**Kick-off: monkey automaton music box**

Museum and gift shops are asking for a desk piece for adults that comes alive by hand. We will build a hand-cranked monkey automaton with a music movement, 1,500 a year. One hand steadies it and the other turns the crank at one to two turns a second. The monkey swings its arms in turn, nods, and looks left and right while the tune plays. There is no battery or wound spring. The works are half the appeal, so they must be open to view from front and back.

Targets:
- Size in any position, crank included: at most 155 mm wide, 90 mm deep and 240 mm high.
- Mass: at most 0.5 kg.
- Each arm swings at least 40°. The head turns at least 20° each way and lifts at least 4 mm.
- The whole tune plays in fewer than 30 turns of the crank.
- Force at the handle: at most 5 N.
- It survives 30 N sideways at the middle of the handle, and 30 N pressed down on the head.
- Turning the crank backward must not jam or damage it.
- It lives in rooms at 30 to 65% relative humidity.
- The movement can be replaced with ordinary hand tools.

The 18-note movement is bought complete, and its interface is fixed:
- Bed 45 x 39 mm, 22 mm high, with two M2.5 threads 38.1 mm apart in its foot.
- Shaft 19 mm above the foot, ending in a bent crank of 9.5 mm radius with a 5.4 mm tip. Overall length with the crank is 73 mm.
- It takes 30 shaft turns for the tune and under 10 N mm to drive.

Processes, suppliers and everything else are open.

---

**What one turn of the crank has to do**

1. **Motions and loads.** One turn must swing two arms in opposition, nod and turn the head, and turn the movement's shaft slightly more than once. Running loads are small: the movement takes 10 N mm at most. Handling sets the strength, through 30 N on the handle and 30 N on the head.

**A figure above, the works below**

2. **An open frame.** Four mitred boards, 97 wide, 120 high and 70 deep, leave front and back open. A closed box with a window would hide the works and block the hands that fit them. The boards are 8 mm walnut, about 225 cm³, or 146 g at 0.65 g/cm³. In aluminium the same boards would weigh 0.61 kg, over the limit by themselves. Grain runs round the frame, so all four boards swell alike in depth.

3. **The crankshaft above the movement.** Cranking the movement's own shaft line, 33 mm above the table, would bring a 25 mm crank with a 10 mm handle within 3 mm of the table. Putting cams and movement end to end needs a bay of about 54 + 73 = 127 mm instead of 81, making the product some 183 mm wide. So the camshaft lies above, 73 mm from the table, and the handle clears the table by 43 mm.

**One shaft for arms, head and tune**

4. **Arms on push-pull wires.** A cord would leave the arm's return to its own weight, and a sticky pivot would stop it. Instead, a 1 mm stainless spring wire runs from a grooved eccentric to a screw eye 11.5 mm behind each shoulder. The 5.5 mm throw gives about 2·asin(5.5/11.5) = 57°, or 58° with the wire's slant. A 20 mm lever would give only 32°. The eccentrics sit half a turn apart, so the arms alternate.

5. **Head on two cams.** One cam beside the head rod would lift the head, but always drag it the same way. Two cams, 11 mm either side of the rod and half a turn apart, take turns under a friction disc and drag it alternately left and right. A pin in the disc meets two pegs at 28° each way, and the cam then slips. The head rises 5.5 mm twice a turn. The disc is 39 mm across, which leaves 1.25 mm to each eccentric; 42 mm would touch. At the lowest point the head still clears the neck by about 0.8 mm, so the weight stays on the cams.

6. **Round cams.** Cams and eccentrics are 30 mm circles bored off centre. With no steps, they run either way.

7. **A belt to the movement.** A pair of gears would reverse the sense of turning, and at these 43.9 mm centres the lower one, 41 mm across, would stand out of the frame's back. A 2.5 mm round belt runs on belt lines of 35.5 and 31.5 mm, a ratio of 1.13, so the tune takes 30/1.13 = 27 turns. The belt is stretched from 181 to 193 mm, or 7%. The lower pulley turns on a bronze bush and stainless stub axle. A slot in its face takes the movement's crank tip with 0.9 mm of radial freedom for misalignment.

8. **Shaft and bearings.** The 9 mm walnut shaft runs in two flanged ball bearings. The right one takes end thrust, between the shaft's shoulder and the upper pulley's hub, with 0.3 mm of float. A small screw through each hub enters a blind pilot in the shaft and fixes the wheel's angle.

9. **Crank and handle.** The handle spins on a 4 mm brass pin. At 30 N the pin sees 30 x 12 / 6.28 = 57 MPa, and the shaft at its right bearing 30 x 28 / 72 = 12 MPa.

10. **The figure.** Body, head, ears and arms are walnut. Muzzle, eyes and feet are maple for contrast, and the pupils are rosewood. The 5 mm head rod has 0.5 mm of clearance in its bores. Swelling of about 1.6% over the humidity range takes 0.08 mm of that.

**Making 1,500 a year**

This volume suits programmed woodworking machines and drilling jigs, with no moulds.
- Frame boards: planed strip, mitred, routed and jig-drilled. Each mitre has two 3 mm dowels.
- Plinth, crank arm and disc: routed from board with eased edges.
- Rod, pegs and pins: cut from stock dowel, so holes follow stock sizes.
- Camshaft: turned from 10 mm dowel, which keeps its full size at the crank end.
- Cams, eccentrics, pulleys and handle: turned from bar, then bored and drilled.
- Body and head: CNC-turned, then milled and drilled.
- Muzzle, eyes, pupils, feet and ears: form-turned; the ears are then hollowed and coped.
- Arms: routed from both sides with a ball cutter, so no undercuts.
- Handle pin, axle and shoulder pivots: turned metal. Wire links: CNC-bent.
- Finish: oil, with glue and friction faces bare.
- Bought: movement, bearings, bush, belt, screw eyes, screws and washers.

**Putting it together**

1. Glue the empty frame, then the bearings, stop pegs and axle.
2. Glue body and feet on top. Push in the arms and fit their keeper screws from the back.
3. Build the head on its rod, drop it through the body, and glue the disc on from below.
4. Fit the lower pulley. Place the upper pulley's hub in the wall and lay on the belt.
5. Hold cams and eccentrics in a cradle, push the shaft through with its crank fitted, and drive the hub screws.
6. Spring the wire loops onto the eccentrics and close the hooks at the arms.
7. Slide in the plinth. Enter the movement's crank in its slot at 17°, swing the movement square, and screw it from below.

**Against the brief**

- Size: met. 137 mm wide, 80 mm deep with a hand level, 214 mm high at the top of the nod and 226 mm with the head pulled up by hand, against 155 x 90 x 240 mm.
- Mass: estimated at 0.35 kg; to be weighed.
- Arms 58° against 40°, lift 5.5 mm against 4 mm: met by geometry.
- Head 28° each way against 20°: not shown yet. The head's turn relies on friction under about 36 g (55 cm³ of wood), so it is to be tested at one and two turns a second.
- Tune in 27 turns, against fewer than 30: met if the belt slips by less than a tenth, which is to be tested.
- Handle force: the movement needs 10 x 1.13 / 25 = 0.5 N. About 1 N is expected in all; to be tested.
- 30 N on the handle: to be tested. The tightest place is the pin's seat in the crank arm, at about 6 MPa on the wood against some 7 MPa for walnut across the grain.
- 30 N on the head: to be tested. With one cam carrying, the rod bends at 30 x 11 / 12.3 = 27 MPa, against about 100 MPa for walnut. Its seat in the disc is tighter: 6 x 330 / (5 x 8.5²) = 5.5 MPa across the rod's grain, against the same 7 MPa.
- Backward cranking: the cams cannot jam. The comb's teeth are stressed harder that way, so damage is to be tested.
- Humidity: the head rod keeps its clearance, but the shaft's push fit in its bearings changes by 9 x 1.6% = 0.14 mm and has to be worked out before release; the whole is to be tested.
- Open works: met, 81 x 104 mm open at front and back.
- Movement replacement: met, two screws from below.

Weak spots still open:
- If an arm is held while someone cranks, the wire gives. Its stem buckles at about π²·190,000·0.049/82² = 14 N and must be bent back by hand. The eccentric needs a slipping hub, or the buyer must be asked whether this repair will do.
- The arms have short grain at the shoulder, and a hard twist of the head can break its wooden stops. The loads they bear have to be worked out, and both thickened to suit.
- Cams, eccentrics and pulleys are end-grain slices, which can split. They must be cut from board, like the disc.
- A new belt means removing the movement, undoing five hub screws and drawing the shaft.
- Only 1.5 mm of wood remains over the stop pegs' holes, the plinth is located by its screws alone, and there is little room round the hub screws and keepers. The plinth needs locating dowels, and driver access a trial.

design.py (build123d, millimetres) builds the pieces and their assembly, and ends with product, the parts list, where each made piece names the folder of its shop programs. Its other words: bodies: what moves as one, the first standing still; joins: how the copies of a body hold; joints: a tree, each at 0 in the pose drawn; stops: copies that meet at the end of a range; loops: pins that close a linkage; couples: gears, screws, belts and cables; followers: pushed along until they touch; plucks: bent aside at the tip; order: each copy with the way it comes from, and how far; show: about six seconds of the product at work; teeth: the notes of a comb; set: formed after fitting; along: threaded on before the wire is fixed; in_place: wound, tied or threaded where it sits; yearly: how many are made in a year; spec: the ratings, loads, sizes and flows of such a product; turn: leaves its place by turning. Part 1 of 2:

FILE: design.py
"""Hand-cranked monkey automaton with an 18-note music movement."""
from math import acos, asin, atan2, degrees, hypot, pi, radians, sin, sqrt, tan

from build123d import *


GLUE = 0.1  # play of a glued peg
EASE = 0.5  # sanded edges
FLOAT = 0.3  # end play of what turns

# Frame
WIDTH, HEIGHT, DEPTH, BOARD, BOARD_R = 97, 120, 70, 8, 0.8
DOWEL_D, DOWEL_L, DOWEL_HOLE = 3, 8, 4.3  # two in each mitre, two under the body, one in each ear
DOWEL_BORE = DOWEL_D + GLUE  # dowel is used as it is sold
MITRE_DOWEL_Y, MITRE_DOWEL_IN, BODY_DOWEL_X = 22, 2.5, 13
SLOT_W, SLOT_L, SLOT_Y = 3, 15, 6.5
PLINTH_W, PLINTH_D, PLINTH_T, PLINTH_R, PLINTH_GAP = 49, 56, 6, 1, 0.5
INSIDE = WIDTH / 2 - BOARD

# Camshaft
BEARING_BORE, RACE_D, BEARING_D, BEARING_W, FLANGE_D, FLANGE_W = 9, 10.7, 14, 4.5, 15.5, 0.8  # flanged ball bearing F679
SEAT_D, SEAT_DEPTH = 14.2, 5.5  # the bearings are glued in up to their flanges; the left seat is blind
SHAFT_X, SHAFT_Z, SHAFT_L, SHAFT_BORE, SHAFT_LEAD = -45, 73, 105.5, 9.1, 0.8
SHAFT_D = BEARING_BORE + 0.02  # a push fit in the inner rings
STUB_D, STUB_X = 10, WIDTH / 2 + FLANGE_W  # the crank's end keeps the dowel's size, and its shoulder bears on the right inner ring
CAM_D, THROW = 30, 5.5
CAM_W, CAM_X, CAM_PHASE = 7.5, 11, 45
ECC_W, ECC_X, ECC_PHASE, ECC_LOCK, WIRE_GROOVE, WIRE_ROOT = 6.5, 24, 60, 45, 2, 27
LOCK_D, LOCK_L, LOCK_HEAD, LOCK_SEAT = 1.7, 10, (3.2, 1.4), 7.5  # a screw through each hub into a blind pilot in the shaft
LOCK_BORE, LOCK_CLEAR, LOCK_PILOT = 3.5, 1.8, 1.2

# Belt drive
PULLEY_X, PULLEY_W, UPPER_D, LOWER_D = 34, 8, 40, 34
HUB_D, HUB_NOSE = 13.2, 10.4  # the upper pulley's hub reaches into the wall, up to the inner ring's other face
UPPER_HUB = STUB_X - BEARING_W - FLOAT - PULLEY_X
BELT_D, BELT_GROOVE, UPPER_ROOT, LOWER_ROOT = 2.5, 3, 33, 29
BUSH_BORE, BUSH_D, BUSH_L, BUSH_FLANGE, BUSH_FLANGE_T = 5, 8, 10, 11, 1.5  # flanged bush 5 x 8 x 10 in the lower pulley
BUSH_X = PULLEY_X + PULLEY_W / 2 + BUSH_FLANGE_T
AXLE_PLAY, SPIGOT_D, SPIGOT_HOLE = 0.05, 8, 6
AXLE_X, JOURNAL_L = BUSH_X + FLOAT / 2, BUSH_L + FLOAT
END_SCREW, END_WASHER = (2.5, 4, 4.7, 1.4), (2.7, 6, 0.5)  # ISO 7380 M2.5 x 4 and ISO 7089 keep pulley and handle on their pins
END_PITCH, END_THREAD, END_HOLE = 0.45, 5, 6.5  # tapped two diameters deep
DRIVE_W, DRIVE_L, DRIVE_DEPTH = 6.5, 7.2, 4  # a radial slot takes the movement's crank, up to 0.9 out of line

# Crank
CRANK_R, CRANK_LOCK = 25, 3.3  # the throw, and a screw from below
CRANK_X, CRANK_T, CRANK_BOSS, CRANK_END, CRANK_EDGE, CRANK_ANGLE = 52.5, 10, 20, 12, 1.5, -10
HANDLE_L, HANDLE_ROOT, HANDLE_D, HANDLE_TAPER, HANDLE_BORE, HANDLE_FLOAT = 23, 7.5, 10, 16, 4.4, 0.5
PIN_D, PIN_SEAT, PIN_FLANGE, PIN_FLANGE_T, PIN_PROUD = 4, 6, 8, 1, 0.5  # the handle's pin goes through the crank from behind
CRANK_SOCKET = SHAFT_X + SHAFT_L - CRANK_X

# Head drive
DISC_D, DISC_T = 39, 6.5
DISC_BOSS, DISC_BOSS_H = 12, 2  # under the disc, between the cams; the rod goes right through it
ROD_D, ROD_L, ROD_BORE = 5, 96.5, 5.5
ROD_SEAT = ROD_D + GLUE
PEG_X, PEG_Y, PEG_L, PEG_SOCKET = 15, 19.5, 28, 5
STOP_L, STOP_SOCKET = 14, 7  # a pin in the back of the disc swings between the pegs
DISC_Z = SHAFT_Z + THROW * sin(radians(CAM_PHASE)) + CAM_D / 2
ROD_Z = DISC_Z - DISC_BOSS_H
SWING = degrees(atan2(PEG_X, PEG_Y) - asin((ROD_D + DOWEL_D) / 2 / hypot(PEG_X, PEG_Y)))

# Figure
BODY_D, BODY_H, BODY_WAIST, NECK_D, BELLY_Y = 43, 46, 12, 20, 15
FOOT_D, FOOT_H, FOOT_X, FOOT_BACK = 16, 12, 8.1, 1
HEAD_D, HEAD_Z, HEAD_TURN, CHIN, FACE_Y = 44.5, 183, -20, 16.5, 14
TUFT_H, TUFT_R, TUFT_SLOPE, TUFT_BLEND = 29.5, 1.6, 70, 14
NECK_MOUTH, NECK_FLOOR, NECK_DEPTH = 26.8, 21, 4.5  # the head bobs over the neck
MUZZLE_D, MUZZLE_Z, MUZZLE_BACK, NOSE_D, NOSE_H = 22.5, -5.7, 3.5, 3, 1.2
MUZZLE_PEG, FACE_HOLE = 8, 5
EYE_D, EYE_L, EYE_X, EYE_Z, PUPIL_D, PUPIL_L, PUPIL_DOME = 10, 8.4, 8.1, 8.8, 5, 13.5, 0.7
EAR_D, EAR_H, EAR_RIM, EAR_DISH, EAR_X, EAR_TOE = 18, 10, 1.3, 4, 25.5, 7
EAR_DOWEL = 15.5  # degrees round the head from the rim to the dowel
ROD_SOCKET = ROD_Z + ROD_L - (HEAD_Z - CHIN)  # the rod goes home, and so sets the neck's gap

# Arms: stations along the middle, as (out from the shoulder, forward, diameter)
ARM = [(0, 0, 8.2), (3, 0, 8.2), (6.5, -0.4, 8.3), (12, -1.3, 8.6), (18, 2, 8.4), (22.5, 10, 8.6), (24.7, 19.5, 9.4), (25, 29, 11.2),
       (23.5, 35.5, 12), (19, 39.3, 11), (14.5, 40, 9.2), (11.5, 40, 6.4)]
HAND_TIP, THUMB_AT, CREASE_W, CREASE_DEPTH = 2, -3, 3, 0.7
SHOULDER_X, SHOULDER_Z, SHOULDER_D = 11.5, 157.3, 11
PIVOT_D, PIVOT_BORE, PIVOT_L, PIVOT_GAP = 3.9, 4.2, 8.5, 0.5  # a pin in the arm turns in the body
PIVOT_SOCKET, PIVOT_SPIGOT, PIVOT_NECK, PIVOT_GROOVE, PIVOT_GROOVE_AT = 3, 8, 2, 2, 5.5
KEEPER_Z = 2.1  # a screw like the hubs' goes in dry from the back and across the pivot's groove
ARM_X = SHOULDER_X + PIVOT_GAP
LEVER = 11.5  # the wire pulls behind the pivot
EYELET_OD, EYELET_L, EYELET_WIRE, EYELET_D, EYELET_PILOT = 5, 12, 1.5, 1.8, 1.3  # screw eye 5 x 12 x 1.5
RING_R = (EYELET_OD - EYELET_WIRE) / 2
WIRE_D, LINK, BEND_R, LOOP_TURN = 1, 82, 1.8, 335  # the loop is open, and springs over the eccentric's flange
HOOK_OPEN, HOOK_SHUT = 180, 300  # as bent, and as closed round the screw eye
LOOP_R = (WIRE_ROOT + WIRE_D) / 2 + FLOAT

# Bought movement, about the point on the plinth over which drum and worm cross
MOVEMENT = Vector(-9, 18, BOARD + PLINTH_T)
BED_H, DRUM_Z, DRUM_D, WORM_Z, WORM_D, WORM_CRANK = 4.5, 13.5, 13, 19, 2.2, 9.5
WORM_RATIO, WORM_MODULE, KNOB_D, KNOB_L = 30, 0.3, 5.4, 7
NOTES, NOTE_PITCH, COMB_X, COMB_Y, COMB_Z, COMB_T = 18, 1, -30.5, -25, 13, 1.2
COMB_SCREWS, TOOTH_TIP, BASS_L, TOOTH_STEP, SLIT = [(-25.5, -20), (-26.5, -11)], -7, 15.5, 0.3, 0.2
PITCHES = [0, 4, 5, 7, 12, 12, 14, 14, 16, 16, 17, 17, 19, 19, 21, 21, 23, 24]  # semitones over C5; a repeated note has two teeth
HERTZ = [523 * 2 ** (pitch / 12) for pitch in PITCHES]
TOOTH_L = [BASS_L - k * TOOTH_STEP for k in range(NOTES)]
TOOTH_T = [hertz * length**2 / 835e3 for hertz, length in zip(HERTZ, TOOTH_L)]  # steel cantilevers, ground to pitch
MOUNT_PITCH, MOUNT_ANGLE, MOUNT_AT = 38.1, 37, Vector(-18.5, -29)  # 18-note movement, two M2.5 holes
MOUNTS = [MOUNT_AT, MOUNT_AT + Vector(MOUNT_PITCH, 0).rotate(Axis.Z, MOUNT_ANGLE)]
MOUNT_D, MOUNT_L, MOUNT_HEAD, MOUNT_CLEAR, MOUNT_SINK = 2.5, 18, 5.6, 2.7, 6  # ISO 10642, up through base and plinth
TUNE = [4, 5, 12, 13, 14, 15, 12, 2, 10, 11, 8, 9, 6, 7, 4, 1, 12, 13, 10, 11, 8, 9, 6, 3, 17, 16, 14, 12, 8, 7, 5, 0]
PLINTH = Vector(PLINTH_W / 2 + PLINTH_GAP - INSIDE, (DEPTH - PLINTH_D) / 2, BOARD)
WORM_AT = MOVEMENT + (0, 0, WORM_Z)

UP = (Align.CENTER, Align.CENTER, Align.MIN)
DOWN = (Align.CENTER, Align.CENTER, Align.MAX)
ALONG_X = Rot(0, 90, 0) * Rot(0, 0, 90)  # a piece's z along the shaft, its x to the back
FACING = Rot(90, 0, 0)  # a piece's z to the front
# x along the shaft and direction about it, from the back upward, of each hub's screw
LOCKS = [(-ECC_X, 180 + ECC_LOCK - ECC_PHASE), (-CAM_X, -CAM_PHASE), (CAM_X, 180 - CAM_PHASE), (ECC_X, ECC_LOCK - ECC_PHASE),
         (PULLEY_X, ECC_LOCK - ECC_PHASE), (CRANK_X + CRANK_LOCK, CRANK_ANGLE - 90)]


def polar(radius, angle):
    return Vector(radius, 0).rotate(Axis.Z, angle)


def drill(plane, diameter, depth):
    """A blind hole with the drill's point, into the plane from its front."""
    point = diameter / 2 / tan(radians(59))
    with Locations(plane):
        Cylinder(diameter / 2, depth, align=DOWN, mode=Mode.SUBTRACT)
    with Locations(plane.offset(-depth)):
        Cone(0, diameter / 2, point, align=DOWN, mode=Mode.SUBTRACT)


def lock_hole(plane):
    """The seat of a hub's screw; the plane lies on the shaft's axis and looks at the head."""
    with Locations(plane):
        Cylinder(LOCK_CLEAR / 2, LOCK_SEAT, align=UP, mode=Mode.SUBTRACT)
    with Locations(plane.offset(LOCK_SEAT)):
        Cylinder(LOCK_BORE / 2, UPPER_D, align=UP, mode=Mode.SUBTRACT)


# ---------------------------------------------------------------- frame

def mitre_holes(length):
    """The planes of the four dowel holes in a board's mitres."""
    return [Plane((s * (length / 2 - BOARD + MITRE_DOWEL_IN), y, MITRE_DOWEL_IN), z_dir=(s, 0, -1))
            for s in (-1, 1) for y in (-MITRE_DOWEL_Y, MITRE_DOWEL_Y)]


def board(length):
    """A mitred board along x, its inner face at z = 0."""
    with BuildPart() as part:
        with BuildSketch(Plane.YZ), Locations((0, BOARD / 2)):
            RectangleRounded(DEPTH, BOARD, BOARD_R)
        extrude(amount=length / 2, both=True)
        for s in (-1, 1):
            split(bisect_by=Plane((s * length / 2, 0, BOARD), z_dir=(-s, 0, 1)))
        for plane in mitre_holes(length):
            drill(plane, DOWEL_BORE, DOWEL_HOLE)
    return part.part


def base_holes():
    return [Plane((MOVEMENT.X + m.X, -MOVEMENT.Y - m.Y, BOARD)) for m in MOUNTS]


def make_base():
    with BuildPart() as part:
        add(board(WIDTH))
        with Locations(*base_holes()):
            CounterSinkHole(MOUNT_CLEAR / 2, MOUNT_SINK / 2, counter_sink_angle=90)
    return part.part


def peg_holes():
    return [Plane((s * PEG_X, PEG_Y, 0), z_dir=(0, 0, -1)) for s in (-1, 1)]


def make_top():
    with BuildPart() as part:
        add(board(WIDTH))
        with BuildSketch():
            Circle(ROD_BORE / 2)
            with Locations((-ECC_X, SLOT_Y), (ECC_X, SLOT_Y)):
                SlotOverall(SLOT_L, SLOT_W, rotation=90)
        extrude(amount=BOARD, mode=Mode.SUBTRACT)
        for s in (-1, 1):
            drill(Plane((s * BODY_DOWEL_X, 0, BOARD)), DOWEL_BORE, DOWEL_HOLE)
        for plane in peg_holes():
            drill(plane, ROD_SEAT, PEG_SOCKET)
    return part.part


def make_left_wall():
    with BuildPart() as part:
        add(board(HEIGHT))
        with Locations((SHAFT_Z - HEIGHT / 2, 0)):
            Cylinder(SEAT_D / 2, SEAT_DEPTH, align=UP, mode=Mode.SUBTRACT)
    return part.part


def make_right_wall():
    with BuildPart() as part:
        add(board(HEIGHT))
        with Locations((HEIGHT / 2 - SHAFT_Z, 0)):
            Hole(SEAT_D / 2)
        with Locations((HEIGHT / 2 - WORM_AT.Z, WORM_AT.Y)):
            Cylinder(SPIGOT_D / 2, SPIGOT_HOLE, align=UP, mode=Mode.SUBTRACT)
    return part.part


def plinth_holes():
    return [MOVEMENT + m - PLINTH for m in MOUNTS]


def make_plinth():
    with BuildPart() as part:
        with BuildSketch():
            RectangleRounded(PLINTH_W, PLINTH_D, PLINTH_R)
        extrude(amount=PLINTH_T)
        chamfer(part.edges().group_by(Axis.Z)[-1], EASE)
        with Locations(*plinth_holes()):
            Hole(MOUNT_CLEAR / 2)
    return part.part


def make_dowel(diameter=DOWEL_D, length=DOWEL_L):
    with BuildPart() as part:
        Cylinder(diameter / 2, length, align=UP)
    return part.part


def make_stop_peg():
    return make_dowel(ROD_D, PEG_L)


def make_stop_pin():
    return make_dowel(DOWEL_D, STOP_L)


def make_head_rod():
    return make_dowel(ROD_D, ROD_L)


# ---------------------------------------------------------------- drive

def shaft_pilots():
    """Plane and depth of each screw's pilot."""
    return [(Plane(polar(radius, angle) + (0, 0, x - SHAFT_X), z_dir=polar(1, angle)), radius + LOCK_L - LOCK_SEAT + EASE)
            for x, angle in LOCKS for radius in [(STUB_D if x > STUB_X else SHAFT_D) / 2]]


def make_camshaft():
    with BuildPart() as part:
        Cylinder(SHAFT_D / 2, SHAFT_L, align=UP)
        chamfer(part.edges().sort_by(Axis.Z)[0], SHAFT_LEAD)
        with Locations((0, 0, STUB_X - SHAFT_X)):
            Cylinder(STUB_D / 2, SHAFT_X + SHAFT_L - STUB_X, align=UP)
        for plane, depth in shaft_pilots():
            drill(plane, LOCK_PILOT, depth)
    return part.part


def wheel(diameter, width, groove=0, root=0, hub=0):
    """A disc about z = 0, with a round-bottomed groove and a hub if it has them."""
    with BuildPart() as part:
        with BuildSketch(Plane.XZ) as section:
            Rectangle(diameter / 2, width, align=(Align.MIN, Align.CENTER))
            fillet(section.vertices().group_by(Axis.X)[-1], EASE)
            if groove:
                with Locations((root / 2, 0)):
                    SlotOverall(diameter, groove, align=(Align.MIN, Align.CENTER), mode=Mode.SUBTRACT)
            if hub:
                Rectangle(HUB_D / 2, hub, align=Align.MIN)
                chamfer(section.vertices().group_by(Axis.Y)[-1].sort_by(Axis.X)[-1], (HUB_D - HUB_NOSE) / 2)
        revolve(axis=Axis.Z)
    return part.part


CAM_BORE, ECC_BORE = polar(THROW, 0), polar(THROW, -ECC_LOCK)


def offset_wheel(blank, bore):
    """Bored off centre, with the screw toward x."""
    with BuildPart() as part:
        add(blank)
        with Locations(bore):
            Hole(SHAFT_BORE / 2)
        lock_hole(Plane(bore, z_dir=(1, 0, 0)))
    return part.part


def make_cam():
    return offset_wheel(wheel(CAM_D, CAM_W), CAM_BORE)


def make_eccentric():
    with BuildPart() as part:
        add(wheel(CAM_D, ECC_W))
        Cylinder(CAM_D, WIRE_GROOVE, mode=Mode.SUBTRACT)
        Cylinder(WIRE_ROOT / 2, WIRE_GROOVE)
    return offset_wheel(part.part, ECC_BORE)


def make_upper_pulley():
    with BuildPart() as part:
        add(wheel(UPPER_D, PULLEY_W, BELT_GROOVE, UPPER_ROOT, UPPER_HUB))
        Hole(SHAFT_BORE / 2)
        lock_hole(Plane.YZ)
    return part.part


def make_lower_pulley():
    with BuildPart() as part:
        add(wheel(LOWER_D, PULLEY_W, BELT_GROOVE, LOWER_ROOT))
        Hole((BUSH_D + GLUE) / 2)
        with BuildSketch(Plane.XY.offset(-PULLEY_W / 2)), Locations((WORM_CRANK, 0)):
            SlotOverall(DRIVE_L, DRIVE_W)
        extrude(amount=DRIVE_DEPTH, mode=Mode.SUBTRACT)
    return part.part


def axle_blank():
    """The shoulder is at z = 0, the journal up."""
    with BuildPart() as part:
        Cylinder((BUSH_BORE - AXLE_PLAY) / 2, JOURNAL_L, align=UP)
        Cylinder((SPIGOT_D - GLUE) / 2, INSIDE + SPIGOT_HOLE - AXLE_X, align=DOWN)
        ends = part.edges().group_by(Axis.Z)
        chamfer(ends[0] + ends[-1], FLOAT)
    return part.part


def handle_pin_blank():
    """The shoulder is at z = 0, the journal up."""
    with BuildPart() as part:
        Cylinder(PIN_D / 2, HANDLE_L + HANDLE_FLOAT, align=UP)
        Cylinder((PIN_SEAT - GLUE) / 2, PIN_PROUD + CRANK_T, align=DOWN)
        with Locations((0, 0, -PIN_PROUD - CRANK_T)):
            Cylinder(PIN_FLANGE / 2, PIN_FLANGE_T, align=DOWN)
        ends = part.edges().group_by(Axis.Z)
        chamfer(ends[0] + ends[-1], FLOAT / 2)
    return part.part


def tapped(blank):
    """With the thread for the end screw in its top."""
    end = Plane.XY.offset(blank.bounding_box().max.Z)
    with BuildPart() as part:
        add(blank)
        drill(end, END_SCREW[0] - END_PITCH, END_HOLE)
        with Locations(end):
            Cylinder(END_SCREW[0] / 2, END_THREAD, align=DOWN, mode=Mode.SUBTRACT)
    return part.part


def make_axle():
    return tapped(axle_blank())


def make_handle_pin():
    return tapped(handle_pin_blank())


def crank_outline():
    slope = degrees(acos((CRANK_BOSS - CRANK_END) / 2 / CRANK_R))
    with BuildSketch() as outline:
        with BuildLine():
            boss = CenterArc((0, 0), CRANK_BOSS / 2, slope, 360 - 2 * slope)
            end = CenterArc((CRANK_R, 0), CRANK_END / 2, -slope, 2 * slope)
            Line(boss @ 1, end @ 0)
            Line(end @ 1, boss @ 0)
        make_face()
    return outline.sketch


def make_crank():
    with BuildPart() as part:
        extrude(crank_outline(), CRANK_T, dir=(0, 0, 1))
        rims = part.edges().group_by(Axis.Z)
        fillet(rims[0] + rims[-1], CRANK_EDGE)
        Cylinder((STUB_D + GLUE) / 2, CRANK_SOCKET, align=UP, mode=Mode.SUBTRACT)
        lock_hole(Plane((0, 0, CRANK_LOCK), z_dir=(0, -1, 0)))
        with Locations((CRANK_R, 0)):
            Hole(PIN_SEAT / 2)
    return part.part


def handle_blank():
    with BuildPart() as part:
        with BuildSketch(Plane.XZ) as section:
            Polygon((0, 0), (HANDLE_ROOT / 2, 0), (HANDLE_D / 2, HANDLE_TAPER), (HANDLE_D / 2, HANDLE_L), (0, HANDLE_L), align=None)
            fillet(section.vertices().group_by(Axis.X)[-1].sort_by(Axis.Y)[-1], 2 * EASE)
            fillet(section.vertices().group_by(Axis.X)[-1].sort_by(Axis.Y)[0], 2 * HANDLE_L)
        revolve(axis=Axis.Z)
    return part.part


def make_handle():
    with BuildPart() as part:
        add(handle_blank())
        Hole(HANDLE_BORE / 2)
    return part.part


STOP_AT = Plane((0, DISC_D / 2, 0), z_dir=(0, 1, 0))


def make_disc():
    """Cut from board, with the grain from cam to cam."""
    with BuildPart() as part:
        add(wheel(DISC_D, DISC_T))
        Cylinder(DISC_BOSS / 2, DISC_T / 2 + DISC_BOSS_H, align=DOWN)
        Hole(ROD_SEAT / 2)
        drill(STOP_AT, DOWEL_BORE, STOP_SOCKET)
    return part.part


STEM = sqrt(LINK**2 - BEND_R**2)


def link_path(closed):
    """The wire's middle about the centre of its loop: loop, stem up y, and a hook that is bent through so many degrees."""
    kink = degrees(acos(BEND_R / (LOOP_R + BEND_R)))
    with BuildLine() as link:
        loop = CenterArc((0, 0), LOOP_R, kink - LOOP_TURN, LOOP_TURN)
        foot = JernArc(loop @ 1, loop % 1, BEND_R, -kink)
        Line(foot @ 1, (0, STEM))
        hook = JernArc((0, STEM), (0, 1), BEND_R, closed)
        if closed < HOOK_SHUT:
            PolarLine(hook @ 1, BEND_R * radians(HOOK_SHUT - closed), 90 + closed)
    return link.wire()


def make_wire_link(closed=HOOK_SHUT):
    path = link_path(closed)
    with BuildPart() as part:
        with BuildSketch(Plane(path @ 0, z_dir=path % 0)):
            Circle(WIRE_D / 2)
        sweep(path=path)
    return part.part


# ---------------------------------------------------------------- figure

def body_blank():
    with BuildPart() as part:
        with BuildSketch(Plane.XZ):
            with BuildLine():
                Polyline((NECK_D / 2, BODY_H), (0, BODY_H), (0, 0), (BODY_D / 2, 0), (BODY_D / 2, BODY_WAIST))
                TangentArc((BODY_D / 2, BODY_WAIST), (NECK_D / 2, BODY_H), tangent=(0, 1))
            make_face()
        revolve(axis=Axis.Z)
    return part.part


def shoulder(side):
    return Plane((side * SHOULDER_X, 0, SHOULDER_Z - HEIGHT), z_dir=(side, 0, 0))


def keeper_seat(side):
    return Plane((side * (ARM_X - PIVOT_GROOVE_AT), LOCK_SEAT, SHOULDER_Z + KEEPER_Z - HEIGHT), z_dir=(0, 1, 0))


def make_body():
    with BuildPart() as part:
        add(body_blank())
        Hole(ROD_BORE / 2)
        split(bisect_by=Plane((0, -BELLY_Y, 0), z_dir=(0, 1, 0)))
        for s in (-1, 1):
            with Locations(shoulder(s)):
                Cylinder(SHOULDER_D / 2, BODY_D, align=UP, mode=Mode.SUBTRACT)
            with Locations(keeper_seat(s)):
                Cylinder(LOCK_BORE / 2, BODY_D, align=UP, mode=Mode.SUBTRACT)
            drill(keeper_seat(s), LOCK_PILOT, LOCK_L + EASE)
            drill(Plane((s * BODY_DOWEL_X, 0, 0), z_dir=(0, 0, -1)), DOWEL_BORE, DOWEL_HOLE)
        with Locations(shoulder(1)):
            Hole(PIVOT_BORE / 2)
    return part.part

def pivot_blank():
    """About the middle of its groove, the spigot up."""
    with BuildPart() as part:
        with Locations((0, 0, PIVOT_GROOVE_AT)):
            Cylinder(PIVOT_D / 2, PIVOT_L, align=DOWN)
            Cylinder((PIVOT_SOCKET - GLUE) / 2, PIVOT_SPIGOT, align=UP)
        ends = part.edges().group_by(Axis.Z)
        chamfer(ends[0] + ends[-1], FLOAT)
    return part.part


def make_pivot():
    with BuildPart() as part:
        add(pivot_blank())
        Cylinder(PIVOT_D, PIVOT_GROOVE, mode=Mode.SUBTRACT)
        Cylinder(PIVOT_NECK / 2, PIVOT_GROOVE)
    return part.part


def dome(diameter, height):
    with BuildPart() as part:
        with BuildSketch(Plane.XZ):
            with BuildLine():
                side = Polyline((0, height), (0, 0), (diameter / 2, 0), (diameter / 2, height - diameter / 2))
                TangentArc(side @ 1, side @ 0, tangent=(0, 1))
            make_face()
        revolve(axis=Axis.Z)
    return part.part


def make_foot():
    with BuildPart() as part:
        add(dome(FOOT_D, FOOT_H))
        split(bisect_by=Plane.XZ.offset(-FOOT_BACK))
    return part.part


def head_blank():
    """A ball about the origin, drawn out into the tuft."""
    with BuildPart() as part:
        with BuildSketch(Plane.XZ) as section:
            Circle(HEAD_D / 2)
            with Locations((0, TUFT_H - TUFT_R)):
                Circle(TUFT_R)
            with BuildLine():
                flank = PolarLine(polar(TUFT_R, 90 - TUFT_SLOPE) + (0, TUFT_H - TUFT_R), TUFT_H / 2, -TUFT_SLOPE)
                Polyline(flank @ 1, (0, 0), (0, TUFT_H - TUFT_R), flank @ 0)
            make_face()
            with Locations((0, -CHIN)):
                Rectangle(HEAD_D, 2 * HEAD_D, align=Align.MIN, mode=Mode.INTERSECT)
            fillet(section.vertices().sort_by(Axis.Y)[-3], TUFT_BLEND)
        revolve(axis=Axis.Z)
    return part.part


def ear_seat(side):
    """The ear's place about the middle of the head."""
    return Rot(0, 0, -side * EAR_TOE) * Rot(-90, 0, 90 - 90 * side) * Pos(EAR_X, 0)


# On the ear: where its dowel leaves the head, looking outward
EAR_JOINT = Pos(-EAR_X, 0) * Rot(0, 90 - EAR_DOWEL, 0) * Pos(0, 0, HEAD_D / 2)


def ear_holes():
    return [Plane(ear_seat(s) * EAR_JOINT) for s in (-1, 1)]


def make_head():
    with BuildPart() as part:
        add(head_blank())
        with Locations((0, 0, -CHIN)):
            Cone(NECK_MOUTH / 2, NECK_FLOOR / 2, NECK_DEPTH, align=UP, mode=Mode.SUBTRACT)
        drill(Plane((0, 0, -CHIN), z_dir=(0, 0, -1)), ROD_SEAT, ROD_SOCKET)
        for plane in ear_holes():
            drill(plane, DOWEL_BORE, DOWEL_HOLE)
        split(bisect_by=Plane.XZ.offset(FACE_Y), keep=Keep.BOTTOM)
        with Locations(Plane.XZ.offset(FACE_Y)):
            with Locations((0, MUZZLE_Z)):
                Cylinder(MUZZLE_PEG / 2, FACE_HOLE, align=DOWN, mode=Mode.SUBTRACT)
            with Locations((-EYE_X, EYE_Z), (EYE_X, EYE_Z)):
                Cylinder(PUPIL_D / 2, FACE_HOLE, align=DOWN, mode=Mode.SUBTRACT)
    return part.part


def make_muzzle():
    with BuildPart() as part:
        with BuildSketch(Plane.XZ) as section:
            with Locations((0, MUZZLE_BACK)):
                Circle(MUZZLE_D / 2)
            with Locations((0, MUZZLE_BACK + MUZZLE_D / 2 + NOSE_H - NOSE_D / 2)):
                Circle(NOSE_D / 2)
            Rectangle(MUZZLE_D, MUZZLE_D, align=Align.MIN, mode=Mode.INTERSECT)
            fillet(section.vertices().sort_by(Axis.Y)[-2], NOSE_D / 2)
            Rectangle((MUZZLE_PEG - GLUE) / 2, FACE_HOLE - EASE, align=(Align.MIN, Align.MAX))
        revolve(axis=Axis.Z)
    return part.part


def eye_blank():
    with BuildPart() as part:
        Sphere(EYE_D / 2)
        Box(EYE_D, EYE_D, EYE_L, mode=Mode.INTERSECT)
    return part.part


def make_eye():
    """A bead; the pupil is the dowel that holds it."""
    with BuildPart() as part:
        add(eye_blank())
        Hole(PUPIL_D / 2)
    return part.part


def make_pupil():
    radius = (PUPIL_D - GLUE) / 2
    with BuildPart() as part:
        with BuildSketch(Plane.XZ):
            with BuildLine():
                Polyline((0, 0), (0, -PUPIL_L), (radius, -PUPIL_L), (radius, -PUPIL_DOME))
                TangentArc((0, 0), (radius, -PUPIL_DOME), tangent=(1, 0))
            make_face()
        revolve(axis=Axis.Z)
    return part.part


DISH_R = ((EAR_D / 2 - EAR_RIM) ** 2 + EAR_DISH**2) / (2 * EAR_DISH)
EAR_HOLE = Plane(EAR_JOINT).reverse()


def make_ear():
    """A cup that opens to -z, coped at -x to lie on the head."""
    with BuildPart() as part:
        add(dome(EAR_D, EAR_H))
        with Locations((0, 0, EAR_DISH - DISH_R)):
            Sphere(DISH_R, mode=Mode.SUBTRACT)
        with Locations((-EAR_X, 0, 0)):
            Sphere(HEAD_D / 2 + GLUE / 2, rotation=(0, 0, 180), mode=Mode.SUBTRACT)
        drill(EAR_HOLE, DOWEL_BORE, DOWEL_HOLE)
    return part.part


def arm_sections():
    """The plane and radius of each station."""
    points = [(out, -forward) for out, forward, _ in ARM]
    ways = [(1, 0), (1, 0), *(Vector(b) - Vector(a) for a, b in zip(points[1:], points[3:])), (-1, 0)]
    return [(Plane(p, x_dir=(0, 0, 1), z_dir=way), row[2] / 2) for p, way, row in zip(points, ways, ARM)]


def arm_loft():
    with BuildPart() as part:
        for plane, radius in arm_sections():
            with BuildSketch(plane):
                Circle(radius)
        loft()
    return part.part


def arm_crease():
    """The plane and radius of the crease that marks the thumb; it fades toward the palm."""
    wrist, radius = arm_sections()[THUMB_AT]
    return wrist.shift_origin(wrist.origin + wrist.y_dir * CREASE_DEPTH), radius


def arm_holes():
    """Plane, diameter and depth of the pivot's socket and the screw eye's pilot."""
    return [(Plane((0, 0, 0), z_dir=(-1, 0, 0)), PIVOT_SOCKET, PIVOT_SPIGOT + FLOAT),
            (Plane((ECC_X - ARM_X, LEVER - EYELET_OD + EYELET_WIRE / 2, 0), z_dir=(0, 1, 0)), EYELET_PILOT, EYELET_L - EYELET_OD + EASE)]


def make_arm():
    """Flat, so that one shape serves both sides; its pivot is the x axis."""
    (end, tip), (crease, waist) = arm_sections()[-1], arm_crease()
    with BuildPart() as part:
        add(arm_loft())
        with BuildSketch(Plane(end.origin, x_dir=end.y_dir, z_dir=end.x_dir)):
            with BuildLine():
                Polyline((tip, 0), (0, 0), (0, HAND_TIP))
                TangentArc((0, HAND_TIP), (tip, 0), tangent=(1, 0))
            make_face()
        revolve(axis=Axis(end.origin, end.z_dir))
        with BuildSketch(Plane(crease.origin, x_dir=crease.y_dir, z_dir=crease.x_dir)):
            Polygon((waist, 0), (waist + 2 * CREASE_DEPTH, -CREASE_W), (waist + 2 * CREASE_DEPTH, CREASE_W), align=None)
        revolve(axis=Axis(crease.origin, crease.z_dir), mode=Mode.SUBTRACT)
        for hole in arm_holes():
            drill(*hole)
    return part.part


# ---------------------------------------------------------------- bought parts

def make_washer(bore, outside, thickness):
    with BuildPart() as part:
        Cylinder(outside / 2, thickness, align=UP)
        Hole(bore / 2)
    return part.part


def make_bearing_inner():
    return make_washer(BEARING_BORE, RACE_D - GLUE, BEARING_W)


def make_bearing_outer():
    with BuildPart() as part:
        Cylinder(FLANGE_D / 2, FLANGE_W, align=UP)
        Cylinder(BEARING_D / 2, BEARING_W - FLANGE_W, align=DOWN)
        Hole(RACE_D / 2)
    return part.part


def make_bush():
    """The flange's outer face is at z = 0."""
    with BuildPart() as part:
        Cylinder(BUSH_D / 2, BUSH_L, align=DOWN)
        Cylinder(BUSH_FLANGE / 2, BUSH_FLANGE_T, align=DOWN)
        Hole(BUSH_BORE / 2)
    return part.part


def make_pan_screw(diameter, length, head, height):
    with BuildPart() as part:
        Cylinder(head / 2, height, align=UP)
        fillet(part.edges().sort_by(Axis.Z)[-1], height / 2)
        Cylinder(diameter / 2, length, align=DOWN)
        with Locations((0, 0, height)), PolarLocations(0, 2, angular_range=180):
            Box(0.6 * head, 0.14 * head, height / 2, align=DOWN, mode=Mode.SUBTRACT)
    return part.part


def make_button_screw(diameter, length, head, height):
    with BuildPart() as part:
        with BuildSketch(Plane.XZ):
            with BuildLine():
                side = Polyline((head / 5, height), (0, height), (0, -length), (diameter / 2, -length), (diameter / 2, 0), (head / 2, 0),
                                (head / 2, height / 7))
                RadiusArc(side @ 0, side @ 1, head / 2)
            make_face()
        revolve(axis=Axis.Z)
        with BuildSketch(Plane.XY.offset(height)):
            RegularPolygon(0.75, 6, major_radius=False)
        extrude(amount=-1.1, mode=Mode.SUBTRACT)
    return part.part


def make_mount_screw():
    with BuildPart() as part:
        Cylinder(MOUNT_D / 2, MOUNT_L, align=DOWN)
        Cone(MOUNT_D / 2, MOUNT_HEAD / 2, (MOUNT_HEAD - MOUNT_D) / 2, align=DOWN)
        with BuildSketch():
            RegularPolygon(0.75, 6, major_radius=False)
        extrude(amount=-1.1, mode=Mode.SUBTRACT)
    return part.part


def make_screw_eye():
    """About the far bar of its ring, shank to -y."""
    with BuildPart() as part:
        with Locations((0, -RING_R)):
            Torus(RING_R, EYELET_WIRE / 2)
        with BuildSketch(Plane.XZ.offset(2 * RING_R)):
            Circle(EYELET_D / 2)
        extrude(amount=EYELET_L - EYELET_OD + EYELET_WIRE / 2)
    return part.part


def make_belt():
    """As it lies on the pulleys, about the camshaft."""
    far = Vector(WORM_AT.Y, WORM_AT.Z - SHAFT_Z)
    way, upper, lower = degrees(atan2(far.Y, far.X)), (UPPER_ROOT + BELT_D) / 2, (LOWER_ROOT + BELT_D) / 2
    slope = degrees(acos((upper - lower) / far.length))
    with BuildPart() as part:
        with BuildLine() as path:
            a = CenterArc((0, 0), upper, way + slope, 360 - 2 * slope)
            b = CenterArc(far, lower, way - slope, 2 * slope)
            Line(a @ 1, b @ 0)
            Line(b @ 1, a @ 0)
        with BuildSketch(Plane(a @ 0, z_dir=a % 0)):
            Circle(BELT_D / 2)
        sweep(path=path.wire())
    return part.part


def block(x0, x1, y0, y1, z1, radius=0.5):
    """An upright of the bedplate."""
    with BuildPart() as part:
        with BuildSketch(), Locations(((x0 + x1) / 2, (y0 + y1) / 2)):
            RectangleRounded(x1 - x0, y1 - y0, radius)
        extrude(amount=z1)
    return part.part


def make_bedplate():
    # its straps and the drum's pivot screw are drawn in one with it
    posts, bosses = (-12.5, 11.5), [MOUNTS[1], (11.5, -18)]
    with BuildPart() as part:
        add(block(COMB_X, 14, -33, 5, BED_H, 6))
        add(block(-19, 8, -24, -2, BED_H, 2), mode=Mode.SUBTRACT)
        add(block(COMB_X, -19, COMB_Y, COMB_Y + NOTES * NOTE_PITCH, COMB_Z, 2))
        add([block(-21, -12, COMB_Y, -23.5, 9), block(-13.5, -12, -29, -23.5, 8), block(-13.5, -5, -30, -28.5, 7.5)])
        for face, thickness in ((29.5, 3.5), (-4.5, 2)):  # the drum's two lugs
            with BuildSketch(Plane.XZ.offset(face)):
                Polygon((-5.5, 0), (5.5, 0), (5, 11), (2.8, 14.5), (-2.8, 14.5), (-5, 11), align=None)
            extrude(amount=thickness)
        with Locations(Plane.XZ.offset(28.3) * Pos(0, DRUM_Z)):  # pivot screw
            Cylinder(2.4, 5, align=UP)
            with Locations((0, 0, 5)):
                Cylinder(1.5, 2, align=DOWN, mode=Mode.SUBTRACT)
        with Locations(Plane.XZ.offset(13) * Pos(0, DRUM_Z)):
            Cylinder(1.05, 33, mode=Mode.SUBTRACT)
        add([block(x - 1.5, x + 1.5, -4.2, 4.2, WORM_Z + 2, 1.2) for x in posts])
        add(block(-22, -19.4, -1.5, 1.5, WORM_Z + 1.5, 1))  # end stop
        with Locations(*[(x, y, WORM_Z + 2) for x in posts for y in (-2.7, 2.7)]):  # staked straps
            Sphere(1)
        with Locations((-0.5, 3.4, WORM_Z + 1.6)):
            Box(22, 1, 1.6)
        with Locations(Plane.YZ * Pos(0, WORM_Z)):
            Cylinder(WORM_D / 2 + 0.05, 30, mode=Mode.SUBTRACT)
        add(block(12.5, 14, -27, -4, BED_H + 1))  # the right rail's rib
        with Locations(*bosses):
            Cylinder(2.4, BED_H + 1, align=UP)
        with Locations(MOUNTS[0], *bosses):
            Hole(MOUNT_D / 2)
        with Locations(*[(x, y, COMB_Z) for x, y in COMB_SCREWS]):
            Hole(1.5, 6)
    return part.part


def tooth_y(note):
    return COMB_Y + note * NOTE_PITCH + (NOTE_PITCH - SLIT) / 2


def make_comb():
    with BuildPart() as part:
        with Locations((COMB_X, COMB_Y)):
            Box(TOOTH_TIP - COMB_X, NOTES * NOTE_PITCH, COMB_T, align=Align.MIN)
        for k, (length, thickness) in enumerate(zip(TOOTH_L, TOOTH_T)):
            with Locations((TOOTH_TIP - length, COMB_Y + k * NOTE_PITCH)):
                Box(length, NOTE_PITCH, COMB_T - thickness, align=Align.MIN, mode=Mode.SUBTRACT)
                with Locations((TOOTH_STEP / 2, NOTE_PITCH - SLIT)):
                    Box(length, SLIT, COMB_T, align=Align.MIN, mode=Mode.SUBTRACT)
        with Locations(*COMB_SCREWS):
            Hole(1.6)
    return part.part


def make_drum():
    """Its z points to the front."""
    with BuildPart() as part:
        with Locations((0, 0, 6.5)):
            Cylinder(DRUM_D / 2, 20, align=UP)
        with Locations(*[Rot(0, 0, 192 + 11 * beat) * Pos(DRUM_D / 2, 0, -tooth_y(note)) * Rot(0, 90, 0)
                         for beat, note in enumerate(TUNE)]):
            Cylinder(0.3, 1.3)
    return part.part


def make_drum_cap():
    with BuildPart() as part:
        with Locations((0, 0, 26.5)):
            Cylinder(7.8, 1.5, align=UP)
            Cylinder(1, 2.8, align=UP)
    return part.part


def toothed(teeth, module):
    with BuildSketch() as outline:
        Circle(module * (teeth / 2 - 1.25))
        with PolarLocations(module * teeth / 2, teeth):
            Polygon(*[(module * x, module * y) for x, y in ((-1.5, -1.1), (1, -0.3), (1, 0.3), (-1.5, 1.1))], align=None)
    return outline.sketch


def make_drum_gear():
    with BuildPart() as part:
        with BuildSketch(Plane.XY.offset(3)):
            add(toothed(45, 0.4))
        extrude(amount=2)
        extrude(toothed(WORM_RATIO, WORM_MODULE), 1.2, both=True)
        for diameter, start, end in ((14.5, 5, 6.5), (6, -2.2, 3), (2, -3.3, 0)):
            with Locations((0, 0, start)):
                Cylinder(diameter / 2, end - start, align=UP)
    return part.part


def make_worm_crank():
    """Along z, the crank toward x."""
    lead = pi * WORM_MODULE
    with BuildPart() as part:
        with BuildLine(Plane.ZX):
            FilletPolyline((-19.2, 0), (26, 0), (26, WORM_CRANK), (36, WORM_CRANK), radius=2.5)
        with BuildSketch(Plane.XY.offset(-19.2)):
            Circle(WORM_D / 2)
        sweep()
        Cylinder(WORM_D, 10 * lead, mode=Mode.SUBTRACT)
        Cylinder(0.6, 10 * lead)
        with Locations((0, 0, -14.6)):
            Cylinder(2.2, 0.8)
        with Locations((WORM_CRANK, 0, 35)):
            Cylinder(KNOB_D / 2, KNOB_L, align=UP)
        for turn in range(-4, 5):
            with BuildLine():
                Helix(lead, lead, 1, (0, 0, (turn - 0.5) * lead))
            with BuildSketch(Plane.XZ), Locations((0, (turn - 0.5) * lead)):
                Polygon((0.5, -0.3), (1.25, -0.06), (1.25, 0.06), (0.5, 0.3), align=None)
            sweep(is_frenet=True)
    return part.part


# ---------------------------------------------------------------- pose

def linkage(angle):
    """For an eccentric whose thin side points at that angle: its centre, the lever's angle and the link's turn."""
    centre = polar(-THROW, angle) + (0, SHAFT_Z)
    reach = centre - (0, SHOULDER_Z)
    lever = degrees(atan2(reach.Y, reach.X) + acos((LEVER**2 + reach.length**2 - LINK**2) / (2 * LEVER * reach.length)))
    link = polar(LEVER, lever) - reach
    return centre, lever, degrees(atan2(link.Y, link.X) - atan2(STEM, -BEND_R))


def on_shaft(x, angle=0):
    return Pos(x, 0, SHAFT_Z) * ALONG_X * Rot(0, 0, angle)


SIDES = [("left", -1, *linkage(180 - ECC_PHASE)), ("right", 1, *linkage(-ECC_PHASE))]

if __name__ == "__main__":
    base, top = Pos(0, 0, BOARD) * Rot(180, 0, 0), Pos(0, 0, HEIGHT - BOARD)
    mitres = [b * plane.location * Pos(0, 0, -DOWEL_L / 2) for b in (base, top) for plane in mitre_holes(WIDTH)]
    hubs = [on_shaft(x, angle) for x, angle in LOCKS]
    bearings = [on_shaft(-INSIDE), on_shaft(WIDTH / 2)]
    crank = on_shaft(CRANK_X, CRANK_ANGLE)
    grip = crank * Pos(CRANK_R, 0, CRANK_T + PIN_PROUD)
    disc = Pos(0, 0, DISC_Z + DISC_T / 2) * Rot(0, 0, HEAD_TURN)
    head = Pos(0, 0, HEAD_Z) * Rot(0, 0, HEAD_TURN)
    face = head * Pos(0, -FACE_Y, 0) * FACING
    ears = [head * ear_seat(s) for s in (-1, 1)]
    arms = [Pos(s * ARM_X, 0, SHOULDER_Z) * Rot(lever, 90 - 90 * s, 0) for _, s, _, lever, _ in SIDES]
    eyelets = [arm * Pos(ECC_X - ARM_X, LEVER) for arm in arms]
    links = [Pos(s * ECC_X, centre.X, centre.Y) * ALONG_X * Rot(0, 0, turn) for _, s, centre, _, turn in SIDES]
    bed = Pos(MOVEMENT)
    drum = bed * Pos(0, 0, DRUM_Z) * FACING
    axle = Pos(AXLE_X, WORM_AT.Y, WORM_AT.Z) * Rot(0, -90, 0)
    ends = [grip * Pos(0, 0, HANDLE_L + HANDLE_FLOAT), axle * Pos(0, 0, JOURNAL_L)]
    screw = make_pan_screw(LOCK_D, LOCK_L, *LOCK_HEAD)
    dowel, arm, link, eccentric, cam = make_dowel(), make_arm(), make_wire_link(), make_eccentric(), make_cam()
    assembly = Compound(children=[
        base * make_base(),  # Base-1
        top * make_top(),  # Top-1
        Pos(-INSIDE, 0, HEIGHT / 2) * Rot(0, -90, 0) * make_left_wall(),  # Left wall-1
        Pos(INSIDE, 0, HEIGHT / 2) * Rot(0, 90, 0) * make_right_wall(),  # Right wall-1
        *[place * dowel for place in mitres],  # Dowel
        *[Pos(s * BODY_DOWEL_X, 0, HEIGHT - DOWEL_L / 2) * dowel for s in (-1, 1)],  # Dowel
        *[place * EAR_JOINT * Pos(0, 0, -DOWEL_L / 2) * dowel for place in ears],  # Dowel
        *[top * Pos(s * PEG_X, PEG_Y, PEG_SOCKET - PEG_L) * make_stop_peg() for s in (-1, 1)],  # Stop peg
        *[place * make_bearing_outer() for place in bearings],  # Bearing outer ring
        *[place * Pos(0, 0, FLANGE_W - BEARING_W) * make_bearing_inner() for place in bearings],  # Bearing inner ring
        on_shaft(SHAFT_X) * make_camshaft(),  # Camshaft-1
        *[hubs[k] * Pos(-ECC_BORE) * eccentric for k in (0, 3)],  # Eccentric
        *[hubs[k] * Pos(-CAM_BORE) * cam for k in (1, 2)],  # Cam
        hubs[4] * make_upper_pulley(),  # Upper pulley-1
        crank * make_crank(),  # Crank-1
        *[hub * Pos(LOCK_SEAT, 0) * Rot(0, 90, 0) * screw for hub in hubs],  # Hub screw
        grip * make_handle_pin(),  # Handle pin-1
        grip * Pos(0, 0, HANDLE_FLOAT / 2) * make_handle(),  # Handle-1
        ends[0] * make_washer(*END_WASHER),  # Handle washer-1
        on_shaft(PULLEY_X) * make_belt(),  # Belt-1
        Pos(PULLEY_X, WORM_AT.Y, WORM_AT.Z) * ALONG_X * Rot(0, 0, 90) * make_lower_pulley(),  # Lower pulley-1
        Pos(BUSH_X, WORM_AT.Y, WORM_AT.Z) * ALONG_X * make_bush(),  # Bush-1
        axle * make_axle(),  # Axle-1
        ends[1] * make_washer(*END_WASHER),  # Axle washer-1
        *[end * Pos(0, 0, END_WASHER[2]) * make_button_screw(*END_SCREW) for end in ends],  # End screw

        Pos(PLINTH) * make_plinth(),  # Plinth-1
        *[base * hole.offset((MOUNT_HEAD - MOUNT_SINK) / 2).location * make_mount_screw() for hole in base_holes()],  # Mount screw
        bed * make_bedplate(),  # Bedplate-1
        bed * Pos(0, 0, COMB_Z) * make_comb(),  # Comb-1
        *[bed * Pos(x, y, COMB_Z + COMB_T) * make_pan_screw(3, 6, 5.6, 2.4) for x, y in COMB_SCREWS],  # Comb screw
        drum * make_drum(),  # Drum-1
        drum * make_drum_cap(),  # Drum cap-1
        drum * make_drum_gear(),  # Drum gear-1
        Pos(WORM_AT) * ALONG_X * Rot(0, 0, 90) * make_worm_crank(),  # Worm crank-1
        Pos(0, 0, HEIGHT) * make_body(),  # Body-1
        *[Pos(s * FOOT_X, -BELLY_Y - FOOT_BACK, HEIGHT) * make_foot() for s in (-1, 1)],  # Foot
        *[place * arm for place in arms],  # Arm
        *[place * Pos(-PIVOT_GROOVE_AT, 0) * Rot(0, 90, 0) * make_pivot() for place in arms],  # Pivot
        *[Pos(0, 0, HEIGHT) * keeper_seat(s).location * screw for s in (-1, 1)],  # Keeper
        *[place * make_screw_eye() for place in eyelets],  # Screw eye
        *[place * link for place in links],  # Wire link
        disc * make_disc(),  # Disc-1
        disc * Pos(0, DISC_D / 2 - STOP_SOCKET) * Rot(-90, 0, 0) * make_stop_pin(),  # Stop pin-1
        Pos(0, 0, ROD_Z) * make_head_rod(),  # Head rod-1
        head * make_head(),  # Head-1
        face * Pos(0, MUZZLE_Z) * make_muzzle(),  # Muzzle-1
        *[face * Pos(s * EYE_X, EYE_Z, EYE_L / 2) * make_eye() for s in (-1, 1)],  # Eye
        *[face * Pos(s * EYE_X, EYE_Z, EYE_L + PUPIL_DOME) * make_pupil() for s in (-1, 1)],  # Pupil
        *[place * make_ear() for place in ears],  # Ear
    ])


def copies(name, *numbers):
    return [f"{name}-{n}" for n in numbers]


def made(material, *names):
    return {name: {"folder": name.lower().replace(" ", "_"), "material": material, "finish": material} for name in names}


X, Y, Z = [1, 0, 0], [0, 1, 0], [0, 0, 1]
MUSIC, BEARING = "18-note hand-cranked music movement", "flanged ball bearing F679ZZ 9x14x4.5"
SWING_IN = 17  # the movement enters the pulley's slot at this angle, and is then swung square
LOCKING = [{"put": [f"Hub screw-{n}"], "from": [0, polar(1, angle).X, polar(1, angle).Y], "travel": 14} for n, (_, angle) in enumerate(LOCKS, 1)]
AHEAD = polar(1, HEAD_TURN - 90)
TURN_LEFT, TURN_RIGHT = -SWING - HEAD_TURN, SWING - HEAD_TURN
HEAD_LIFT = HEIGHT - BOARD - DISC_T - DISC_Z  # by hand; the cams lift it by their throw only
# Clockwise: the higher cam drags the head to its peg and then slips; the cams change over when they stand level.
ONE_TURN = [(10, TURN_LEFT), (180 - CAM_PHASE, TURN_LEFT), (225 - CAM_PHASE, TURN_RIGHT), (360 - CAM_PHASE, TURN_RIGHT), (360, 0)]

product = {
    "name": "Monkey automaton music box",
    "yearly": 1500,
    "pieces": {
        **made("walnut", "Base", "Top", "Left wall", "Right wall", "Plinth", "Stop peg", "Camshaft", "Eccentric", "Cam", "Upper pulley",
               "Lower pulley", "Crank", "Handle", "Disc", "Stop pin", "Head rod", "Body", "Arm", "Head", "Ear"),
        **made("maple", "Muzzle", "Eye", "Foot"), **made("rosewood", "Pupil"), **made("beech", "Dowel"),
        "Handle pin": {"folder": "handle_pin", "material": "brass C360", "finish": "brass"},
        "Axle": {"folder": "axle", "material": "stainless steel 303", "finish": "stainless steel"},
        "Pivot": {"folder": "pivot", "material": "stainless steel 303", "finish": "stainless steel"},
        "Wire link": {"folder": "wire_link", "material": "stainless spring steel 301", "finish": "stainless steel", "set": True},
        "Bearing outer ring": {"bought": BEARING, "material": "bearing steel 100Cr6", "finish": "steel"},
        "Bearing inner ring": {"bought": BEARING, "material": "bearing steel 100Cr6", "finish": "steel"},
        "Hub screw": {"bought": "TAPPING 1.7x10"},
        "Keeper": {"bought": "TAPPING 1.7x10"},
        "Mount screw": {"bought": "ISO10642 M2.5x18"},
        "End screw": {"bought": "ISO7380 M2.5x4", "finish": "brass"},
        "Handle washer": {"bought": "ISO7089 M2.5", "finish": "brass"},
        "Axle washer": {"bought": "ISO7089 M2.5", "finish": "brass"},
        "Bush": {"bought": "flanged bronze bush 5 x 8 x 10", "material": "phosphor bronze", "finish": "bronze"},
        "Screw eye": {"bought": "screw eye 5 x 12 x 1.5", "material": "mild steel S235", "finish": "nickel",
                      "threads": [{"male": True, "d": EYELET_D, "pitch": -0.6, "from": [0, -2 * RING_R - 1, 0], "to": [0, EYELET_WIRE / 2 - EYELET_L, 0]}]},
        "Belt": {"bought": "endless round belt, 55 inside x 2.5, 70 Shore A", "material": "rubber CR", "finish": "black rubber"},  # stretched 7%
        "Bedplate": {"bought": MUSIC, "material": "zinc", "finish": "gold",
                     "threads": [{"male": False, "d": MOUNT_D, "pitch": 0.45, "from": [m.X, m.Y, 0], "to": [m.X, m.Y, BED_H]} for m in MOUNTS]},
        "Comb": {"bought": MUSIC, "material": "spring steel", "finish": "blackened steel"},
        "Comb screw": {"bought": MUSIC, "material": "mild steel S235", "finish": "gold"},
        "Drum": {"bought": MUSIC, "material": "brass C260", "finish": "brass", "grams": 4},
        "Drum cap": {"bought": MUSIC, "material": "acetal (POM)", "finish": "#d8b878 plastic"},
        "Drum gear": {"bought": MUSIC, "material": "acetal (POM)", "finish": "#d8b878 plastic"},
        "Worm crank": {"bought": MUSIC, "material": "mild steel S235", "finish": "gold"},
    },
    "bodies": {
        "frame": ["Base-1"],
        "camshaft": ["Camshaft-1", "Upper pulley-1", "Crank-1", "Handle pin-1", "Handle washer-1", "End screw-1", *copies("Eccentric", 1, 2),
                     *copies("Cam", 1, 2), *copies("Bearing inner ring", 1, 2), *copies("Hub screw", *range(1, 7))],
        "handle": ["Handle-1"],
        "left link": ["Wire link-1"], "left arm": ["Arm-1", "Pivot-1", "Screw eye-1"],
        "right link": ["Wire link-2"], "right arm": ["Arm-2", "Pivot-2", "Screw eye-2"],
        "head": ["Head rod-1", "Disc-1", "Stop pin-1", "Head-1", "Muzzle-1", *copies("Eye", 1, 2), *copies("Pupil", 1, 2), *copies("Ear", 1, 2),
                 *copies("Dowel", 11, 12)],
        "pulley": ["Lower pulley-1", "Bush-1"],
        "worm": ["Worm crank-1"],
        "drum": ["Drum-1", "Drum cap-1", "Drum gear-1"],
    },
    "joins": [  # wood glue on wood, epoxy on metal
        *[[a, b, "glue"] for a in ("Base-1", "Top-1") for b in ("Left wall-1", "Right wall-1")],
        *[[f"Dowel-{k + 1}", other, "glue"] for k in range(8)
          for other in (("Base-1", "Top-1")[k // 4], ("Left wall-1", "Right wall-1")[k // 2 % 2])],
        *[[a, b, "glue"] for a in copies("Dowel", 9, 10) + copies("Foot", 1, 2) for b in ("Top-1", "Body-1")],
        *[[a, "Top-1", "glue"] for a in ["Body-1", *copies("Stop peg", 1, 2)]],
        *[[a, "Head-1", "glue"] for a in ["Head rod-1", "Muzzle-1", *copies("Pupil", 1, 2), *copies("Ear", 1, 2)]],
        ["Eye-1", "Pupil-1", "glue"], ["Eye-2", "Pupil-2", "glue"], ["Head rod-1", "Disc-1", "glue"], ["Stop pin-1", "Disc-1", "glue"],
        ["Bush-1", "Lower pulley-1", "glue"], ["Axle-1", "Right wall-1", "glue"],
        ["Handle pin-1", "Crank-1", "glue"], ["Crank-1", "Camshaft-1", "glue"],
        *[[f"Dowel-{10 + n}", other, "glue"] for n in (1, 2) for other in ("Head-1", f"Ear-{n}")],
        *[pair for n in (1, 2) for pair in ([f"Pivot-{n}", f"Arm-{n}", "glue"], [f"Bearing inner ring-{n}", "Camshaft-1", "press"])],
        ["Bearing outer ring-1", "Left wall-1", "glue"], ["Bearing outer ring-2", "Right wall-1", "glue"],
    ],
    "joints": [
        {"name": "crank", "type": "hinge", "on": "frame", "moves": "camshaft", "at": [0, 0, SHAFT_Z], "axis": X},
        {"name": "handle", "type": "hinge", "on": "camshaft", "moves": "handle", "axis": X,
         "at": (on_shaft(CRANK_X, CRANK_ANGLE) * Pos(CRANK_R, 0, CRANK_T + HANDLE_L / 2)).position},
        *[{"name": f"{side} loop", "type": "hinge", "on": "camshaft", "moves": f"{side} link", "at": [s * ECC_X, centre.X, centre.Y], "axis": X}
          for side, s, centre, _, _ in SIDES],
        *[{"name": f"{side} shoulder", "type": "hinge", "on": "frame", "moves": f"{side} arm", "at": [s * (ARM_X - PIVOT_L / 4), 0, SHOULDER_Z], "axis": X}
          for side, s, *_ in SIDES],
        {"name": "head", "type": "turn-slide", "on": "frame", "moves": "head", "at": [0, 0, HEIGHT], "axis": Z,
         "range": {"slide": [SHAFT_Z + CAM_D / 2 - DISC_Z, HEAD_LIFT], "turn": [TURN_LEFT, TURN_RIGHT]}},
        {"name": "pulley", "type": "hinge", "on": "frame", "moves": "pulley", "at": [PULLEY_X, WORM_AT.Y, WORM_AT.Z], "axis": X},
        {"name": "worm", "type": "hinge", "on": "frame", "moves": "worm", "at": WORM_AT, "axis": X},
        {"name": "drum", "type": "hinge", "on": "frame", "moves": "drum", "at": MOVEMENT + (0, -15, DRUM_Z), "axis": Y},
    ],
    "stops": [{"joint": "head.turn", "at": TURN_LEFT, "between": ["Stop pin-1", "Stop peg-2"]},
              {"joint": "head.turn", "at": TURN_RIGHT, "between": ["Stop pin-1", "Stop peg-1"]},
              {"joint": "head.slide", "at": HEAD_LIFT, "between": ["Disc-1", "Top-1"]}],
    "loops": [*[{"between": [f"{side} link", f"{side} arm"], "axis": X, "at": [s * ECC_X, polar(LEVER, lever).X, SHOULDER_Z + polar(LEVER, lever).Y]}
                for side, s, _, lever, _ in SIDES],
              {"between": ["pulley", "worm"], "type": "slot", "along": Z, "axis": X, "at": [PULLEY_X - PULLEY_W / 4, WORM_AT.Y, WORM_AT.Z + WORM_CRANK]}],
    "couples": [{"follows": "pulley", "drive": "crank", "between": ["Lower pulley-1", "Upper pulley-1"], "belt": "Belt-1"},
                {"follows": "drum", "drive": "worm", "ratio": -1 / WORM_RATIO, "between": ["Drum gear-1", "Worm crank-1"]}],
    "followers": [{"joint": "head.slide", "between": ["Disc-1", "Cam-1", "Cam-2"], "toward": -1}],
    "plucks": [["Comb-1", "Drum-1"]],
    "teeth": [{"note_hz": round(hertz), "root": tip - (length, 0, 0), "tip": tip} for k, (hertz, length) in enumerate(zip(HERTZ, TOOTH_L))
              for tip in [MOVEMENT + (TOOTH_TIP, tooth_y(k), COMB_Z + COMB_T - TOOTH_T[k] / 2)]],
    "order": [
        # The empty frame is glued and clamped in one sitting
        {"group": "upper half", "steps": [
            {"put": ["Top-1"]},
            {"put": copies("Dowel", 5, 6), "from": [-1, 0, -1], "travel": 10},
            {"put": ["Left wall-1"], "from": [-1, 0, -1], "travel": 10}]},
        {"put": ["Base-1"]},
        {"put": copies("Dowel", 3, 4), "from": [1, 0, 1], "travel": 10},
        {"put": ["Right wall-1"], "from": [1, 0, 1], "travel": 10},
        {"put": copies("Dowel", 1, 2, 7, 8), "from": [-1, 0, 1], "travel": 10},
        {"put": ["@upper half"], "from": [-1, 0, 1], "travel": 60},
